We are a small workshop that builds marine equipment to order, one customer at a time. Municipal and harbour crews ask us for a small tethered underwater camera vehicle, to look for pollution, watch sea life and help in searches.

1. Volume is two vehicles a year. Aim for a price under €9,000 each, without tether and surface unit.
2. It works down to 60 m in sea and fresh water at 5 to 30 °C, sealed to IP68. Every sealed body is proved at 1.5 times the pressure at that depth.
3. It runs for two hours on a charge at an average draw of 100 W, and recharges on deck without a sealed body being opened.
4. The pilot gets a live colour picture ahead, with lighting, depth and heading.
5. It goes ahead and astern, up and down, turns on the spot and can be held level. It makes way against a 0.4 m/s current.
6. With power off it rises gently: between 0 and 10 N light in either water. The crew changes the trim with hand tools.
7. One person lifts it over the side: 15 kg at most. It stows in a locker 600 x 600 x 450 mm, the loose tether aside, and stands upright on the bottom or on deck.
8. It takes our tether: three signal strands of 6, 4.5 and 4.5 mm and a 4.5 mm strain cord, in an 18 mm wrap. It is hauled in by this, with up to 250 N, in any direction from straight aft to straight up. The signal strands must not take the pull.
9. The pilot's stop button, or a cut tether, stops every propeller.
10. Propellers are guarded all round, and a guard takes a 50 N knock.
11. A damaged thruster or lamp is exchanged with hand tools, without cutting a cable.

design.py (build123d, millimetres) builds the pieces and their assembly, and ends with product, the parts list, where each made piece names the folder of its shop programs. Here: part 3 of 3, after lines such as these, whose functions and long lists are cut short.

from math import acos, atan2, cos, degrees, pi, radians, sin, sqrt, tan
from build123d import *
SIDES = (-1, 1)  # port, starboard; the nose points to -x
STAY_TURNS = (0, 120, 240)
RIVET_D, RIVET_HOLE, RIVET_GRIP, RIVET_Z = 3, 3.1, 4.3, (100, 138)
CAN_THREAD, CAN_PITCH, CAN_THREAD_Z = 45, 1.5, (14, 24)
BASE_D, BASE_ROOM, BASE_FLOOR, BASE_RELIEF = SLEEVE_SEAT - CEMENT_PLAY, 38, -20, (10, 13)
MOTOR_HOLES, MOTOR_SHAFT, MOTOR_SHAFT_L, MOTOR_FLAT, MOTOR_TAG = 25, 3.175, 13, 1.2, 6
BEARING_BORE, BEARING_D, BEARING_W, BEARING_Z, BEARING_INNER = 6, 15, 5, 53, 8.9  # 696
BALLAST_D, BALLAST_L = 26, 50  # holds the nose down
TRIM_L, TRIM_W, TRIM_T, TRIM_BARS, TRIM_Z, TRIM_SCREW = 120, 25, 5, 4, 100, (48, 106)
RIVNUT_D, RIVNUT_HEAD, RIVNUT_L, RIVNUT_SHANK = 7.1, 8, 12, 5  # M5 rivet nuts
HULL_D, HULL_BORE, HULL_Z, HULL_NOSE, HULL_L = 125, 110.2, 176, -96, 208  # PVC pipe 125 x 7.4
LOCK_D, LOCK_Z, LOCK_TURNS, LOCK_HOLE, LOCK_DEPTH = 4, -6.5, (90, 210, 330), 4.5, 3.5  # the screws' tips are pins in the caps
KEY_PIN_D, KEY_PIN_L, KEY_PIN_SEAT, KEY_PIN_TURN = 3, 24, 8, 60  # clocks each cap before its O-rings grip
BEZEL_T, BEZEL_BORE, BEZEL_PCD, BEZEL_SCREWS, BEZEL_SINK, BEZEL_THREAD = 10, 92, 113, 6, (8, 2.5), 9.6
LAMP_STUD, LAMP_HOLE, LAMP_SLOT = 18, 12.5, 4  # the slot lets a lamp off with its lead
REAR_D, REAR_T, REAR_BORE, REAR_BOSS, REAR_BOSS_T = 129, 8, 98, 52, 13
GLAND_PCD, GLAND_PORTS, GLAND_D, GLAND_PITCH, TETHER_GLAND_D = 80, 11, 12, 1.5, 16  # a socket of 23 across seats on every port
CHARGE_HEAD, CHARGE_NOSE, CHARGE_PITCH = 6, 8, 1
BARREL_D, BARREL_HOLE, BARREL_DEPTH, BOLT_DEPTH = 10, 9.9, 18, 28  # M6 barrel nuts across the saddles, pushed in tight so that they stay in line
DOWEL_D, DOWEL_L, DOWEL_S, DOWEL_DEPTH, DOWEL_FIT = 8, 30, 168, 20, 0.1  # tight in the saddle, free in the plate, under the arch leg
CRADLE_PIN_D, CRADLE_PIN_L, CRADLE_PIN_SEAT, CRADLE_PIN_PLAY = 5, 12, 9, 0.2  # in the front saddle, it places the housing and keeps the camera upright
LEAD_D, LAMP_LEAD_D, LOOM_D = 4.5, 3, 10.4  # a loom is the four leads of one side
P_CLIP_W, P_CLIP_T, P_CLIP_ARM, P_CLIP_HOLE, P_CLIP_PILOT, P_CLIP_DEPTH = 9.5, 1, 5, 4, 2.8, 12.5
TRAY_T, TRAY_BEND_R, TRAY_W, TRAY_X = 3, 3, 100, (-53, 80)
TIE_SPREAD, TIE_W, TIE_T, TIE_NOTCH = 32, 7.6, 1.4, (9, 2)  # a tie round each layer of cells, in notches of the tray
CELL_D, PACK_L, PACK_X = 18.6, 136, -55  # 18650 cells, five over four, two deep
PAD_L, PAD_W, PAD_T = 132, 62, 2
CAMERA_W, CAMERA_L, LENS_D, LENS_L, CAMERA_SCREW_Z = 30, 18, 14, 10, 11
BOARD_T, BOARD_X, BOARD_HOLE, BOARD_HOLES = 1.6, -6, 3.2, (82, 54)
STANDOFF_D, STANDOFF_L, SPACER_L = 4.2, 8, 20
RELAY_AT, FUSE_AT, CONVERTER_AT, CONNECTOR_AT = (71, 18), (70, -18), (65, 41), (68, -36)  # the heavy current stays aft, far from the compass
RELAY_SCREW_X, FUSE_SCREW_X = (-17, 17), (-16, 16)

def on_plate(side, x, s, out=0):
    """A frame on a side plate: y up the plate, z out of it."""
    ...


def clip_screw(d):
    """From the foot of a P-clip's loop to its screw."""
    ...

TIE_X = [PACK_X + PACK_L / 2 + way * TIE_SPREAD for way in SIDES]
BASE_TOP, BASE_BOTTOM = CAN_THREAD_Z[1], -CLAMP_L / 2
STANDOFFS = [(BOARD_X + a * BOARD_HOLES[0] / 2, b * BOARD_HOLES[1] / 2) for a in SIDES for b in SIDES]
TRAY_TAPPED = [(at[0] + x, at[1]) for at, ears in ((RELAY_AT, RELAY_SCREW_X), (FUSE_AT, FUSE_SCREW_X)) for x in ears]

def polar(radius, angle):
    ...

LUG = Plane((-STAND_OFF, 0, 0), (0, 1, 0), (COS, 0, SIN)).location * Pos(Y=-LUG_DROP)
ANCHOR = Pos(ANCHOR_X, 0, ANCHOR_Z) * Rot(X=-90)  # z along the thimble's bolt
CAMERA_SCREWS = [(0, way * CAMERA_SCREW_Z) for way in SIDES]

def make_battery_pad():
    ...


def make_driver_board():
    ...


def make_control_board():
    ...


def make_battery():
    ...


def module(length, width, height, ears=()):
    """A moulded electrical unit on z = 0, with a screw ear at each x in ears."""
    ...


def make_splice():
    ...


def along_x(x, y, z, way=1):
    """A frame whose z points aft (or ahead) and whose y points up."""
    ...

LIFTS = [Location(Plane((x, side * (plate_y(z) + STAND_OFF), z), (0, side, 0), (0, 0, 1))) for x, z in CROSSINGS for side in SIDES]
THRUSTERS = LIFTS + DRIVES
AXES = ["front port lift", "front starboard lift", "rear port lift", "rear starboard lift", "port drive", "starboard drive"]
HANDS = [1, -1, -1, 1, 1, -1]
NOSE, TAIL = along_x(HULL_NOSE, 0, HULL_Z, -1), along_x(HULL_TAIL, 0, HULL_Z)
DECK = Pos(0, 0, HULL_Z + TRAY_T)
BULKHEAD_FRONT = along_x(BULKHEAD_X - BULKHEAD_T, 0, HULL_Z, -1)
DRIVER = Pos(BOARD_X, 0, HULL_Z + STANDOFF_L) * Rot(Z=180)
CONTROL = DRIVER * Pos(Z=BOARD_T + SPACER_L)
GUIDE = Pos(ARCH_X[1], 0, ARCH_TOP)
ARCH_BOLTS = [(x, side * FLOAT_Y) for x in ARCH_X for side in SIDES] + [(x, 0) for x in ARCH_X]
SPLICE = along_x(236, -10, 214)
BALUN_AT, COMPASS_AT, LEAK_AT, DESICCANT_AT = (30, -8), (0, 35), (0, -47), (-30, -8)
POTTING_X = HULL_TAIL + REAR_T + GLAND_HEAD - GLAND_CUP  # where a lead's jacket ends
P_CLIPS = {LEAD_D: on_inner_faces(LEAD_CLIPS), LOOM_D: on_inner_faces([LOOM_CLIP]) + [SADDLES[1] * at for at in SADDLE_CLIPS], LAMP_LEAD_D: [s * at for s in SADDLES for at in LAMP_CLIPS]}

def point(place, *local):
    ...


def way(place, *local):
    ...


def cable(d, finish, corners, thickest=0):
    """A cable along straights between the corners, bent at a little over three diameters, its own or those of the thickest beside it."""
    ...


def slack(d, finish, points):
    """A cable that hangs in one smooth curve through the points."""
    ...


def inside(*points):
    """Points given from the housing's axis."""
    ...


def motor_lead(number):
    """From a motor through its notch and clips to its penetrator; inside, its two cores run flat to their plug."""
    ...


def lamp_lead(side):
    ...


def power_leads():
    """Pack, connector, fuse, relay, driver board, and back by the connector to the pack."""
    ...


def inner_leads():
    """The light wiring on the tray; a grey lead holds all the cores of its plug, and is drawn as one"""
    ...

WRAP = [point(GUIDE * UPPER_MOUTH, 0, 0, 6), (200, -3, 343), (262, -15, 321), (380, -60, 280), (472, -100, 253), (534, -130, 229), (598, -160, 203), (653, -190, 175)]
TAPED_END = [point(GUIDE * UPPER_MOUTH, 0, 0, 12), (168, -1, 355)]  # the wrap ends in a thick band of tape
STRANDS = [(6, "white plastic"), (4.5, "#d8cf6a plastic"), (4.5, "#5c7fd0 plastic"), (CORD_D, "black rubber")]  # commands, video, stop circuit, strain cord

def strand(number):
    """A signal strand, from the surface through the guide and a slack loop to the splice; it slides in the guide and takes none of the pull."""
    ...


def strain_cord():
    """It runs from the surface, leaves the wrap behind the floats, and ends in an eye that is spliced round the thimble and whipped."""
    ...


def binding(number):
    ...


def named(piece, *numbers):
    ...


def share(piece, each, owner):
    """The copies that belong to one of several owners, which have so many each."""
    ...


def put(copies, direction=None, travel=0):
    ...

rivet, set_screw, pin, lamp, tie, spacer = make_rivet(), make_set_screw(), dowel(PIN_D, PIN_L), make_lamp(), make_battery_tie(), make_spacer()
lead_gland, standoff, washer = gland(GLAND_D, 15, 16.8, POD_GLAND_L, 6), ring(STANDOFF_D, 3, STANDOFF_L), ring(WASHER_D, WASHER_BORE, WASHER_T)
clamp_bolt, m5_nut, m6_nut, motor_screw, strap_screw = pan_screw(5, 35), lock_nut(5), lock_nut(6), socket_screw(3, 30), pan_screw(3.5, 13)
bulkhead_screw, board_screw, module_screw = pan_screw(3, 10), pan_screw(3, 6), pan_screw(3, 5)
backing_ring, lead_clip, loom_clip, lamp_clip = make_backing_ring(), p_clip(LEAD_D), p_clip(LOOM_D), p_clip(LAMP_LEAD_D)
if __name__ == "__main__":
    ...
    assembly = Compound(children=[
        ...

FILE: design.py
        BULKHEAD_FRONT * Pos(*DESICCANT_AT) * module(18, 26, 10),  # Desiccant-1
        Pos(sum(TRAY_X) / 2, 0, HULL_Z - PAD_T) * make_battery_pad(),  # Battery pad-1
        along_x(PACK_X, 0, HULL_Z) * make_battery(),  # Battery-1
        *[along_x(x - TIE_W / 2, 0, HULL_Z) * tie for x in TIE_X],  # Battery tie
        DECK * Pos(*RELAY_AT) * module(26, 28, 25, RELAY_SCREW_X),  # Main relay-1
        DECK * Pos(*FUSE_AT) * module(24, 14, 18, FUSE_SCREW_X),  # Main fuse-1
        DECK * Pos(*CONVERTER_AT) * module(26, 12, 12),  # Camera converter-1
        DECK * Pos(*CONNECTOR_AT) * module(24, 16, 8),  # Battery connector-1
        *[DECK * Pos(*at, 2) * module_screw for at in TRAY_TAPPED],  # Module screw
        *[Pos(*at, HULL_Z) * standoff for at in STANDOFFS],  # Standoff
        DRIVER * make_driver_board(),  # Driver board-1
        *[Pos(*at, DRIVER.position.Z + BOARD_T) * spacer for at in STANDOFFS],  # Spacer
        CONTROL * make_control_board(),  # Control board-1
        *[Pos(*at, CONTROL.position.Z + BOARD_T) * board_screw for at in STANDOFFS],  # Board screw
        *[at * lead_clip for at in P_CLIPS[LEAD_D]],  # Lead clip
        *[at * loom_clip for at in P_CLIPS[LOOM_D]],  # Loom clip
        *[at * lamp_clip for at in P_CLIPS[LAMP_LEAD_D]],  # Lamp clip
        *[at * clip_screw(d) * Pos(Z=2 * P_CLIP_T) * strap_screw for d, places in P_CLIPS.items() for at in places],  # Clip screw
        SPLICE * make_splice(),  # Tether splice-1
    ])

    UP, DOWN, AFT, AHEAD = (0, 0, 1), (0, 0, -1), (1, 0, 0), (-1, 0, 0)
    SIX = range(1, len(THRUSTERS) + 1)
    PROPELLERS = [f"{'Right' if hand > 0 else 'Left'} propeller-{HANDS[:k + 1].count(hand)}" for k, hand in enumerate(HANDS)]

    def made(name, material, finish, **more):
        return {name: {"folder": name.lower().replace(" ", "_"), "material": material, "finish": finish, **more}}

    def fastener(name, size):
        return {name: {"bought": size, "material": "stainless steel 316", "finish": "stainless steel"}}

    def unit(name, sold_as, finish, grams, **more):
        return {name: {"bought": sold_as, "finish": finish, "grams": grams, **more}}

    def thread(male, d, pitch, start, end):
        return {"male": male, "d": d, "pitch": pitch, "from": start, "to": end}

    def grille_steps(piece, n, direction, first):
        """A grille goes into its end of the duct, and two screws hold it."""
        screws = share("Grille screw", 4, n)[first:first + 2]
        return [put(f"{piece}-{n}", direction, 15), *[put(copy, way(THRUSTERS[n - 1], 0, side, 0), 15) for copy, side in zip(screws, SIDES)]]

    def pod_steps(n):
        """Motor, shaft and bearing go into the can; the motor is screwed tight where the bearing has lined it up, the seals follow with their ring between them, and the base closes the can."""
        t = THRUSTERS[n - 1]
        out, back, across = way(t, 0, 0, 1), way(t, 0, 0, -1), way(t, 1, 0, 0)
        return [{"group": f"motor {n}", "steps": [put([f"Motor-{n}", f"Motor rotor-{n}"]), put(f"Propeller shaft-{n}", out, 15), put(f"Set screw-{n}", across, 10)]},
                {"group": f"base {n}", "steps": [put(f"Motor sleeve-{n}"), put(f"Motor base-{n}", back, 60), put(f"Motor gland-{n}", back, 15)]},
                {"group": f"pod {n}", "steps": [
                    put(f"Motor can-{n}"), put(f"Can O-ring-{n}", back, 12), put(f"@motor {n}", back, 145), put([f"Bearing inner ring-{n}", f"Bearing outer ring-{n}"], out, 90),
                    put(share("Motor screw", 2, n), out, 40), *[put(copy, out, 85) for copy in (f"Shaft seal-{2 * n - 1}", f"Backing ring-{n}", f"Shaft seal-{2 * n}")], put(f"Sand ring-{n}", out, 75),
                    put(f"Drive pin-{n}", across, 15), put(f"@base {n}", back, 50)]},
                {"group": f"duct {n}", "steps": [put(f"Duct-{n}"), *grille_steps("Inner grille", n, back, 0)] + [
                    step for k, turn in enumerate(STAY_TURNS) for step in (put(f"Duct stay-{3 * n - 2 + k}", way(t, *polar(1, turn), 0), 20),
                                                                           put(share("Duct rivet", 2, 3 * n - 2 + k), way(t, *polar(1, turn), 0), 12))]},
                {"group": f"saddle {n}", "steps": [put(f"Clamp saddle-{n}"), put(share("Clamp nut", 4, n), way(t, -1, 0, 0), 30)]},
                {"group": f"thruster {n}", "steps": [put(f"@pod {n}"), put(f"@duct {n}", out, 190)]}]

    def mount_steps(n):
        t = THRUSTERS[n - 1]
        out, outboard, inboard = way(t, 0, 0, 1), way(t, 1, 0, 0), way(t, -1, 0, 0)
        if t in LIFTS:
            seat = [put(f"@saddle {n}", outboard, 20), put(f"Saddle washer-{n}", outboard, 40), put(f"Tube screw-{n}", outboard, 40)]
        else:
            k = n - len(LIFTS)
            seat = [put(f"Drive foot-{k}", outboard, 20), put(f"@saddle {n}", outboard, 20), put(f"Saddle washer-{n}", outboard, 40), put(f"Drive bolt-{k}", outboard, 60),
                    put(f"Drive washer-{k}", inboard, 14), put(f"Drive nut-{k}", inboard, 12)]
        return seat + [put(f"@thruster {n}", outboard, 50), put(f"Clamp cap-{n}", outboard, 45), put(share("Clamp bolt", 4, n), outboard, 45),
                       put(PROPELLERS[n - 1], out, 45), put(f"Propeller nut-{n}", out, 25), *grille_steps("Outer grille", n, out, 2)]

    def collar_steps(n):
        t = LIFTS[n - 1]
        out, inboard = way(t * LUG, 0, 0, 1), way(t * LUG, 0, 0, -1)
        return [{"group": f"collar {n}", "steps": [put(f"Wedge collar-{n}"), put(f"Lug nut-{n}", out, 10)]}, put(f"@collar {n}", way(t, 1, 0, 0), 30),
                put(f"Lug washer-{n}", inboard, 10), put(f"Lug bolt-{n}", inboard, 30)]

    def saddle_steps(n):
        return {"group": f"cradle {n}", "steps": [put(f"Housing saddle-{n}"), put(share("Barrel nut", 4, n), AFT, 20),
                                                  *[put(copy, OUTBOARD[side], 25) for copy, side in zip(share("Frame dowel", 2, n), SIDES)]]}

    def lock_steps(end, first):
        return [put(f"Lock screw-{first + k}", way(end, *polar(1, turn), 0), 15) for k, turn in enumerate(LOCK_TURNS)]

    def clip_steps(piece, d):
        """Each P-clip is sprung over its lead and screwed down."""
        sizes = [size for size, places in P_CLIPS.items() for _ in places]
        return [put(copy, way(at, 0, 0, 1), 15) for n, at in enumerate(P_CLIPS[d], 1) for copy in (f"{piece}-{n}", f"Clip screw-{sizes.index(d) + n}")]

    def thrust(seconds, *turns):
        return {"move": {axis: 360 * turn * hand for axis, turn, hand in zip(AXES, turns, HANDS)}, "seconds": seconds, "steady": True}

    OUTBOARD = {side: way(on_plate(side, 0, 0), 0, 0, 1) for side in SIDES}
    GREY, DARK, PALE, WHITE, BLACK = "#7b8794 plastic", "#59626e plastic", "#a4adb8 plastic", "white plastic", "black plastic"
    MOTOR = "brushed DC motor, 545 size, 12 V 36 W, 4000 rpm at 0.055 N m, ball bearings"
    PORT_THREAD = [thread(True, GLAND_D, GLAND_PITCH, (0, 0, 0), (0, 0, -REAR_T))]

    product = {
        "name": "Tethered inspection ROV",
        "yearly": 2,
        "pieces": {
            **made("Side plate", "HDPE", GREY), **made("Housing saddle", "HDPE", GREY), **made("Housing band", "aluminium 5052-H32", "#59626e paint"),
            **made("Arch leg", "aluminium 6063-T6", "white paint"), **made("Arch beam", "aluminium 6063-T6", "white paint"),
            **made("Front tube", "PVC", WHITE), **made("Rear tube", "PVC", WHITE), **made("Tube plug", "PVC", GREY),
            **made("Ballast plug", "stainless steel 316", "stainless steel"), **made("Trim bar", "stainless steel 316", "stainless steel"), **made("Battery pad", "silicone", "black rubber"),
            **made("Wedge collar", "PA12", PALE), **made("Drive foot", "PA12", BLACK), **made("Clamp saddle", "PA12", BLACK), **made("Clamp cap", "PA12", BLACK),
            **made("Motor sleeve", "PVC", WHITE),
            **made("Motor base", "ABS", BLACK, threads=[thread(False, CAN_THREAD, CAN_PITCH, (0, 0, BASE_TOP), (0, 0, BASE_RELIEF[1]))]),
            **made("Motor can", "aluminium 6061-T6", "#b8902c anodised", threads=[thread(True, CAN_THREAD, CAN_PITCH, (0, 0, CAN_THREAD_Z[0]), (0, 0, CAN_THREAD_Z[1]))]),
            **made("Propeller shaft", "stainless steel 316", "stainless steel"), **made("Right propeller", "PA12", WHITE), **made("Left propeller", "PA12", WHITE),
            **made("Duct", "PVC", WHITE), **made("Inner grille", "PA12", BLACK), **made("Outer grille", "PA12", BLACK), **made("Duct stay", "aluminium 6061-T6", "aluminium"),
            **made("Float tube", "PVC", WHITE), **made("Float plug", "PVC", GREY), **made("Float rib", "PVC", GREY),
            **made("Float clip", "ASA", WHITE), **made("Clip strap", "ASA", WHITE), **made("Tether guide", "PA12", WHITE),
            **made("Cord thimble", "acetal (POM)", BLACK), **made("Backing ring", "aluminium 6061-T6", "aluminium"),
            **made("Housing tube", "PVC", DARK), **made("Front cap", "PVC", DARK), **made("Window", "acrylic", "clear"), **made("Bezel", "PVC", PALE),
            **made("Rear cap", "aluminium 6061-T6", "#59626e anodised"), **made("Tray", "aluminium 5052-H32", "aluminium"), **made("Bulkhead", "PVC", BLACK),
            **made("Driver board", "FR4", "green"), **made("Control board", "FR4", "green"),
            **unit("Motor", MOTOR, "zinc steel", 115, threads=[thread(False, 3, 0.5, (side * MOTOR_HOLES / 2, 0, 0), (side * MOTOR_HOLES / 2, 0, -4.5)) for side in SIDES]),
            **unit("Motor rotor", MOTOR, "steel", 55),
            **fastener("Bearing inner ring", "BEARING 696"), **fastener("Bearing outer ring", "BEARING 696"),
            **unit("Shaft seal", "rotary shaft seal 6 x 16 x 5, 10 bar", "black rubber", 1.5, material="rubber NBR"),
            **unit("Sand ring", "rubber shaft slinger with collar, 5 x 18 x 8", "black rubber", 0.7, material="rubber NBR"),
            "Can O-ring": {"bought": "ORING 38x2", "material": "rubber NBR"}, "Cap O-ring": {"bought": "ORING 105x3", "material": "rubber NBR"},
            "Window O-ring": {"bought": "ORING 85x3", "material": "rubber NBR"},
            # Glands of the 10 bar kind; they, all fittings of the rear cap and the motor screws come with an O-ring under the head, which is not drawn
            "Motor gland": {"bought": "GLAND M12", "material": "PA6", "finish": BLACK},
            **unit("Cap gland", "potted cable gland (penetrator) M12 x 1.5, 30 bar, blocks water along the cores", "#22262b anodised", 9, material="aluminium 6061-T6", threads=PORT_THREAD),
            **unit("Tether gland", "potted cable gland (penetrator) M16 x 1.5, 30 bar, blocks water along the cores", "#22262b anodised", 18, material="aluminium 6061-T6",
                   threads=[thread(True, TETHER_GLAND_D, GLAND_PITCH, (0, 0, 0), (0, 0, -REAR_BOSS_T))]),

            **unit("Charge socket", "sealed bulkhead socket M12 x 1.5, 2 poles, 8 A, 30 bar", BLACK, 9,
                   threads=PORT_THREAD + [thread(True, GLAND_D, CHARGE_PITCH, (0, 0, CHARGE_HEAD), (0, 0, CHARGE_HEAD + CHARGE_NOSE))]),
            **unit("Charge cap", "pressure cap M12 x 1 with O-ring, 30 bar", BLACK, 3, threads=[thread(False, GLAND_D, CHARGE_PITCH, (0, 0, 0), (0, 0, CHARGE_NOSE + 1))]),
            **unit("Motor screw", "sealing socket screw M3 x 30, A4, O-ring under the head", "stainless steel", 2, material="stainless steel 316", threads=[thread(True, 3, 0.5, (0, 0, 0), (0, 0, -30))]),
            **unit("Lamp", "sealed LED lamp 12 V 3.6 W, 100 m, M12 stud", "#a4adb8 anodised", 55, threads=[thread(True, GLAND_D, GLAND_PITCH, (0, 0, 0), (0, 0, -LAMP_STUD))]),
            **unit("Depth sensor", "pressure and temperature sensor MS5837, 30 bar, 3.3 V, I2C, M12", "stainless steel", 14, threads=PORT_THREAD),
            **unit("Vent plug", "pressure relief valve and vent plug M12 x 1.5 with O-ring, opens outward at 0.3 bar", "#22262b anodised", 10, threads=PORT_THREAD),
            **unit("Camera", "colour camera 12 V 1.5 W, 120 degrees", BLACK, 35, threads=[thread(False, 3, 0.5, (*at, 0), (*at, 5)) for at in CAMERA_SCREWS]),
            **unit("Video balun", "passive video balun 75 to 100 ohm", BLACK, 9), **unit("Compass", "compass and tilt sensor module BNO055, 5 V, I2C", "blue plastic", 3),
            **unit("Leak probe", "leak sensor probe", "blue plastic", 2), **unit("Desiccant", "silica gel sachet 5 g", WHITE, 5),
            **unit("Battery", "Li-ion battery pack 3S6P 18650, 11.1 V 21 Ah, with 40 A protection, thermistor, XT60 lead and a charging lead fused at 7.5 A", "blue plastic", 920),
            **unit("Battery connector", "XT60 connector pair, 60 A", "yellow plastic", 7),
            **unit("Battery tie", "cable tie 7.6 x 300", BLACK, 3, material="PA6", flexible=True),
            **unit("Main relay", "relay 12 V coil, 40 A, normally open", BLACK, 33), **unit("Main fuse", "blade fuse 40 A in holder", "orange plastic", 14),
            **unit("Camera converter", "isolated DC-DC converter 9-18 V to 12 V 6 W", BLACK, 8),
            **unit("Spacer", "hexagon spacer M3 x 20, male-female", "brass", 3, threads=[thread(True, 3, 0.5, (0, 0, 0), (0, 0, -6)), thread(False, 3, 0.5, (0, 0, SPACER_L), (0, 0, SPACER_L - 7))]),
            **unit("Rivet nut", "rivet nut M5, small countersunk head, knurled, A4", "stainless steel", 2, threads=[thread(False, 5, 0.8, (0, 0, -RIVNUT_SHANK), (0, 0, -RIVNUT_L))]),
            **unit("Barrel nut", "barrel nut (cross dowel) M6, 10 x 15, A4", "stainless steel", 7, material="stainless steel 316",
                   threads=[thread(False, 6, 1, (0, 0, -BARREL_D / 2), (0, 0, BARREL_D / 2))]),
            **unit("Band liner", "ribbed pipe clip liner 16 x 3, self-adhesive", "black rubber", 9, material="rubber EPDM"),
            **unit("Lead clip", "nylon P-clip (cable clamp) 4 mm, 9.5 wide", BLACK, 0.4, material="PA6"), **unit("Lamp clip", "nylon P-clip (cable clamp) 2.5 mm, 9.5 wide", BLACK, 0.3, material="PA6"),
            **unit("Loom clip", "nylon P-clip (cable clamp) 9.5 mm, 9.5 wide", BLACK, 0.6, material="PA6"),
            **unit("Thimble bush", "plain spacer 8 x 5.3 x 10, A4", "stainless steel", 2.2, material="stainless steel 316"),
            **unit("Tether splice", "epoxy-potted cable splice", WHITE, 22),
            # Screws in metal threads go in with medium thread-locker
            **fastener("Clamp bolt", "ISO7045 M5x35"), **fastener("Arch bolt", "ISO7045 M5x25"), **fastener("Clamp nut", "ISO7040 M5"), **fastener("Lamp nut", "ISO4035 M12x1.5"),
            **fastener("Propeller nut", "ISO7040 M5"), **fastener("Drive nut", "ISO7040 M6"), **fastener("Lug nut", "ISO7040 M5"), **fastener("Trim nut", "ISO7040 M5"),
            **fastener("Lug bolt", "ISO7380 M5x25"), **fastener("Lug washer", "ISO7089 M5"), **fastener("Trim washer", "ISO7089 M5"), **fastener("Foot washer", "ISO7089 M6"),
            **fastener("Frame dowel", f"ISO2338 {DOWEL_D}x{DOWEL_L}"), **fastener("Key pin", f"ISO2338 {KEY_PIN_D}x{KEY_PIN_L}"), **fastener("Cradle pin", f"ISO2338 {CRADLE_PIN_D}x{CRADLE_PIN_L}"),
            **{name: {"bought": "wide washer M6, ISO 7093", "material": "stainless steel 316", "finish": "stainless steel", "grams": 2.8} for name in ("Saddle washer", "Drive washer")},
            **fastener("Foot bolt", "ISO7380 M6x40"), **fastener("Tube screw", "ISO7380 M6x30"), **fastener("Drive bolt", "ISO7380 M6x50"), **fastener("Band screw", "ISO7380 M6x30"),
            **fastener("Trim screw", "ISO7380 M5x45"), **fastener("Bezel screw", "ISO7380 M4x16"), **fastener("Lock screw", "ISO7380 M4x10"), **fastener("Tray screw", "ISO7380 M4x8"),
            **fastener("Bulkhead screw", "ISO7045 M3x10"), **fastener("Camera screw", "ISO7045 M3x10"), **fastener("Board screw", "ISO7045 M3x6"), **fastener("Module screw", "ISO7045 M3x5"),
            **fastener("Thimble bolt", "ISO7380 M5x25"), **fastener("Thimble nut", "ISO7040 M5"), **fastener("Clip screw", "TAPPING 3.5x13"),
            **fastener("Strap screw", "TAPPING 3.5x13"), **fastener("Grille screw", "TAPPING 3.5x13"), **fastener("Set screw", "ISO4026 M3x4"), **fastener("Drive pin", "ISO2338 2x12"), **fastener("Standoff", "STANDOFF M3x8"),
            "Duct rivet": {"bought": f"RIVET {RIVET_D}x{RIVET_GRIP}", "material": "aluminium 5052-H32", "finish": "aluminium"},
        },
        "bodies": {"frame": ["Side plate-1"], **{
            f"{axis} rotor": [f"{piece}-{n}" for piece in ("Motor rotor", "Propeller shaft", "Set screw", "Bearing inner ring", "Sand ring", "Drive pin", "Propeller nut")] + [PROPELLERS[n - 1]]
            for n, axis in zip(SIX, AXES)}},
        "joins": [
            *[[f"Arch leg-{n}", f"Arch beam-{(n + 1) // 2}", "weld"] for n in range(1, 5)],  # TIG
            *[[f"Ballast plug-{n}", "Front tube-1", "glue"] for n in (1, 2)],  # epoxy
            *[[f"Tube plug-{n}", "Rear tube-1", "glue"] for n in (1, 2)],  # solvent cement, as on all pipe
            *[[f"Float plug-{n}", f"Float tube-{(n + 1) // 2}", "glue"] for n in range(1, 5)],
            *[[f"Float rib-{n}", f"Float tube-{n}", "glue"] for n in (1, 2)],
            *[[f"Clip strap-{n}", f"Float tube-{2 - n % 2}", "clamp"] for n in range(1, 5)],
            *[[f"Band liner-{n}", f"Housing band-{n}", "glue"] for n in (1, 2)],
            *[[f"Motor base-{n}", f"Motor sleeve-{n}", "glue"] for n in SIX],  # ABS to PVC cement
            *[[f"Clamp cap-{n}", f"Motor sleeve-{n}", "clamp"] for n in SIX],
            *[[f"Bearing {race}-{n}", f"{seat}-{n}", "glue"] for n in SIX for race, seat in (("outer ring", "Motor can"), ("inner ring", "Propeller shaft"))],  # demountable retaining compound
            *[[copy, f"Motor can-{n}", "press"] for n in SIX for copy in share("Shaft seal", 2, n)],
            *[[copy, f"Housing saddle-{n}", "press"] for n in (1, 2) for copy in share("Frame dowel", 2, n) + share("Barrel nut", 4, n)],
            ["Cradle pin-1", "Housing saddle-1", "press"],
            ["Key pin-1", "Front cap-1", "glue"], ["Key pin-2", "Rear cap-1", "glue"],  # epoxy
            *[[f"Sand ring-{n}", f"Propeller shaft-{n}", "press"] for n in SIX],  # stretched on by a fifth, and drawn as stretched
            *[[f"Drive pin-{n}", f"Propeller shaft-{n}", "press"] for n in SIX],  # m6 in H7, a tap fit that the propeller's hub shuts in
            *[[f"Rivet nut-{n}", f"Arch beam-{1 + (x > 0)}", "crimp"] for n, (x, _) in enumerate(ARCH_BOLTS, 1)],
            *[[copy, "Tray-1", "press"] for copy in share("Standoff", 4, 1)],  # self-clinching
            *[[copy, other, "tie"] for copy in share("Battery tie", 2, 1) for other in ("Battery-1", "Tray-1")],
            *[[f"{piece}-1", "Bulkhead-1", "glue"] for piece in ("Video balun", "Compass", "Leak probe", "Desiccant")],  # foam tape
            ["Camera converter-1", "Tray-1", "glue"], ["Battery connector-1", "Tray-1", "glue"], ["Battery pad-1", "Tray-1", "glue"],
        ],
        "joints": [{"name": axis, "type": "hinge", "on": "frame", "moves": f"{axis} rotor", "at": point(t, 0, 0, BEARING_Z), "axis": way(t, 0, 0, 1)} for axis, t in zip(AXES, THRUSTERS)],
        "drives": [{"joint": axis, "by": [f"Motor-{n}", f"Motor rotor-{n}"], "rated": 0.055, "peak": 0.066, "speed": 3600 * 6} for n, axis in zip(SIX, AXES)],
        "tools": [{"on": "Camera-1", "at": point(BULKHEAD_FRONT, 0, 0, CAMERA_L + LENS_L), "payload_kg": 0}],
        "balances": True,
        # Battery rail, 11.1 V, 18 A running and 22 A peak: pack, XT60 connector, 40 A fuse, main relay, XT60 plug on the driver board. Its six bridges feed one motor each
        # through a JST VH plug and a 2 x 0.75 mm2 lead; each chops at 3.5 A, at which a stalled winding makes no more heat than at its rated load.
        # Charging, 12.6 V, 5 A, with the housing shut: capped socket in the rear cap, the pack's own plugged charging lead, its 7.5 A fuse and its protection.
        # The ribbon takes the battery rail (2 A fuse) and the current limit's warning up to the control board, and 5 V, six PWM lines, six direction lines and the enable line down.
        # Lamps: battery rail, 0.6 A, switched on the control board, a lead each. Crimped contacts pass the ports; their plug housings are clipped on inside.
        # 5 V rail, 0.2 A, from the control board's switching regulator: Arduino Nano, RS-485, and by a lead each the compass and leak probe.
        # 3.3 V rail, 5 mA, from its own regulator: the depth sensor, whose I2C lines pass a level shifter.
        # Camera rail, 12 V, 0.15 A, from the isolated converter; the video goes through the balun and the control board to the tether's video pair.
        # Stop circuit, 12 V, 0.15 A, from the surface: pilot's stop button, blue strand, control board (flyback diode), relay coil. A press or a cut tether drops the relay.
        "cables": [
            *[part for k in range(len(THRUSTERS)) for part in motor_lead(k)],
            *[part for side in SIDES for part in lamp_lead(side)],
            slack(18, "black rubber", WRAP),
            slack(23, "black rubber", TAPED_END),
            *[strand(k) for k in range(len(STRANDS) - 1)],
            *strain_cord(),
            *[binding(k) for k in (1, 2, 4)],
            slack(18, "black rubber", [point(SPLICE, 0, 0, 26), point(SPLICE, 0, 0, 60)]),
            cable(5.5, "white plastic", [point(SPLICE, 0, 0, 60), point(SPLICE, 0, 0, -26), *inside((175, 0, 0), (POTTING_X + REAR_BOSS_T - REAR_T, 0, 0))]),
            *power_leads(),
            *inner_leads(),
        ],
        "order": [
            *[{"group": f"arch {n}", "steps": [put(f"Arch beam-{n}"), put(f"Arch leg-{2 * n - 1}", (0, -1, 0), 20), put(f"Arch leg-{2 * n}", (0, 1, 0), 20),
                                               put(named("Rivet nut", 2 * n - 1, 2 * n, 4 + n), UP, 15)]} for n in (1, 2)],
            *[{"group": f"float {n}", "steps": [put(f"Float tube-{n}"), put(f"Float rib-{n}", AFT, 220), put(f"Float plug-{2 * n - 1}", AHEAD, 25), put(f"Float plug-{2 * n}", AFT, 25)]} for n in (1, 2)],
            *[{"group": tube, "steps": [put(f"{tube}-1"), *[put(f"{end}-{n}", (0, side, 0), BALLAST_L + 5) for n, side in zip((1, 2), SIDES)]]}
              for tube, end in (("Front tube", "Ballast plug"), ("Rear tube", "Tube plug"))],
            *[step for n in SIX for step in pod_steps(n)],
            {"group": "nose", "steps": [put("Front cap-1"), put("Cap O-ring-1", AFT, 20), put("Cap O-ring-2", AFT, 12), put("Key pin-1", AFT, 40),
                                        put("Window O-ring-1", AHEAD, 20), put("Window-1", AHEAD, 20),
                                        put("Bezel-1", AHEAD, 20), put(share("Bezel screw", BEZEL_SCREWS, 1), AHEAD, 20), put(share("Lamp", 2, 1), AHEAD, 22), put(share("Lamp nut", 2, 1), AFT, 12)]},
            {"group": "eye", "steps": [put("Bulkhead-1"), put(["Camera-1", "Video balun-1", "Compass-1", "Desiccant-1"], AHEAD, 10), put(share("Camera screw", 2, 1) + ["Leak probe-1"], AFT, 15)]},
            {"group": "tray", "steps": [put("Tray-1"), put(share("Standoff", 4, 1), DOWN, 12), put("Battery pad-1", DOWN, 25),
                                        put(["Main relay-1", "Main fuse-1", "Camera converter-1", "Battery connector-1"], UP, 20), put(share("Module screw", 4, 1), UP, 30)]},
            {"group": "electronics", "steps": [
                put("Rear cap-1"), put("Cap O-ring-3", AHEAD, 20), put("Cap O-ring-4", AHEAD, 12), put("Key pin-2", AFT, 30),
                put(share("Cap gland", 8, 1) + ["Depth sensor-1", "Tether gland-1", "Charge socket-1"], AFT, 15), put("Charge cap-1", AFT, 12),
                put("@tray", AHEAD, 35), put(share("Tray screw", 2, 1), AHEAD, 15), put("@eye", AHEAD, 15), put(share("Bulkhead screw", 2, 1), AHEAD, 15),
                put("Battery-1", DOWN, 60), {"put": share("Battery tie", 2, 1), "in_place": "tied"},
                put("Driver board-1", UP, 60), put(share("Spacer", 4, 1), UP, 50), put("Control board-1", UP, 40), put(share("Board screw", 4, 1), UP, 30)]},
            {"group": "housing", "steps": [put("Housing tube-1"), put("@nose", AHEAD, 35), *lock_steps(NOSE, 1), put("@electronics", AFT, 215), *lock_steps(TAIL, 4), put("Vent plug-1", AFT, 15)]},
            *[{"group": f"band {n}", "steps": [put(f"Housing band-{n}"), put(f"Band liner-{n}", DOWN, 80)]} for n in (1, 2)],
            {"group": "thimble", "steps": [put("Cord thimble-1"), put("Thimble bush-1", (0, 1, 0), 15)]},
            {"group": "guide", "steps": [put("Tether guide-1"), put("@thimble", AFT, 30), put("Thimble nut-1", (0, 1, 0), 10), put("Thimble bolt-1", (0, -1, 0), 30)]},
            # From here on the six pods hang on the housing by their leads. The front pair is passed under the saddles, and each lead drops into its notch as its thruster is clamped.
            saddle_steps(1), saddle_steps(2), put("Side plate-1"), put("@cradle 1", way(on_plate(-1, 0, 0), 0, 0, -1), 20), put("@cradle 2", way(on_plate(-1, 0, 0), 0, 0, -1), 20),
            put("Side plate-2", OUTBOARD[1], 30), put("Cradle pin-1", UP, 15), put("@housing", UP, 100), put("@band 1", UP, 80), put("@band 2", UP, 80), put(share("Band screw", 4, 1), UP, 35),
            *clip_steps("Lamp clip", LAMP_LEAD_D), put("@arch 1", UP, 150), put("@arch 2", UP, 150),
            *[put(named(piece, n, n + 2), OUTBOARD[side], 45) for n, side in zip((1, 2), SIDES) for piece in ("Foot washer", "Foot bolt")],
            *[put(copy, AHEAD, 10) for copy in share("Trim bar", TRIM_BARS, 1)], put(share("Trim screw", 2, 1), AHEAD, 50), put(share("Trim washer", 2, 1), AFT, 15), put(share("Trim nut", 2, 1), AFT, 15),
            *collar_steps(1), *collar_steps(3), put("@Front tube", (0, 1, 0), 360), put("@Rear tube", (0, 1, 0), 370), *collar_steps(2), *collar_steps(4),
            *[step for n in (5, 6, 1, 2, 3, 4) for step in mount_steps(n)], *clip_steps("Lead clip", LEAD_D), *clip_steps("Loom clip", LOOM_D),
            put("@guide", UP, 30), put(share("Float clip", 4, 1), UP, 30), put(share("Arch bolt", 6, 1), UP, 50),
            put("@float 1", UP, 70), put("@float 2", UP, 70), put(share("Clip strap", 4, 1), UP, 35), put(share("Strap screw", 8, 1), UP, 20), put("Tether splice-1", AFT, 30),
        ],
        "show": [thrust(1.5, -4, -4, -4, -4, 0, 0), {"light": True, "seconds": 0.5}, thrust(1.5, -5, -5, -5, -5, 4, 4), thrust(1.2, -6, -6, -6, -6, 7, 1), thrust(1.5, -2, -2, -2, -2, 8, 2)],
        "spec": {
            "grams": 12530,
            "volts": 11.1, "watts": 100, "run_hours": 2, "ip": 68,
            "loads": [{"on": "Tether guide-1", "newtons": 250, "way": pull, "at": point(GUIDE * ANCHOR, 0, 0, 0)} for pull in (UP, AFT)]  # hauled out, or snagged
                     + [{"on": "Duct-1", "newtons": 50, "way": AFT}]  # a knock
                     + [{"in": copy, "bar": 6} for copy in ("Housing tube-1", "Float tube-1", "Motor can-1")],  # the sea at 60 m, which presses from outside
        },
    }
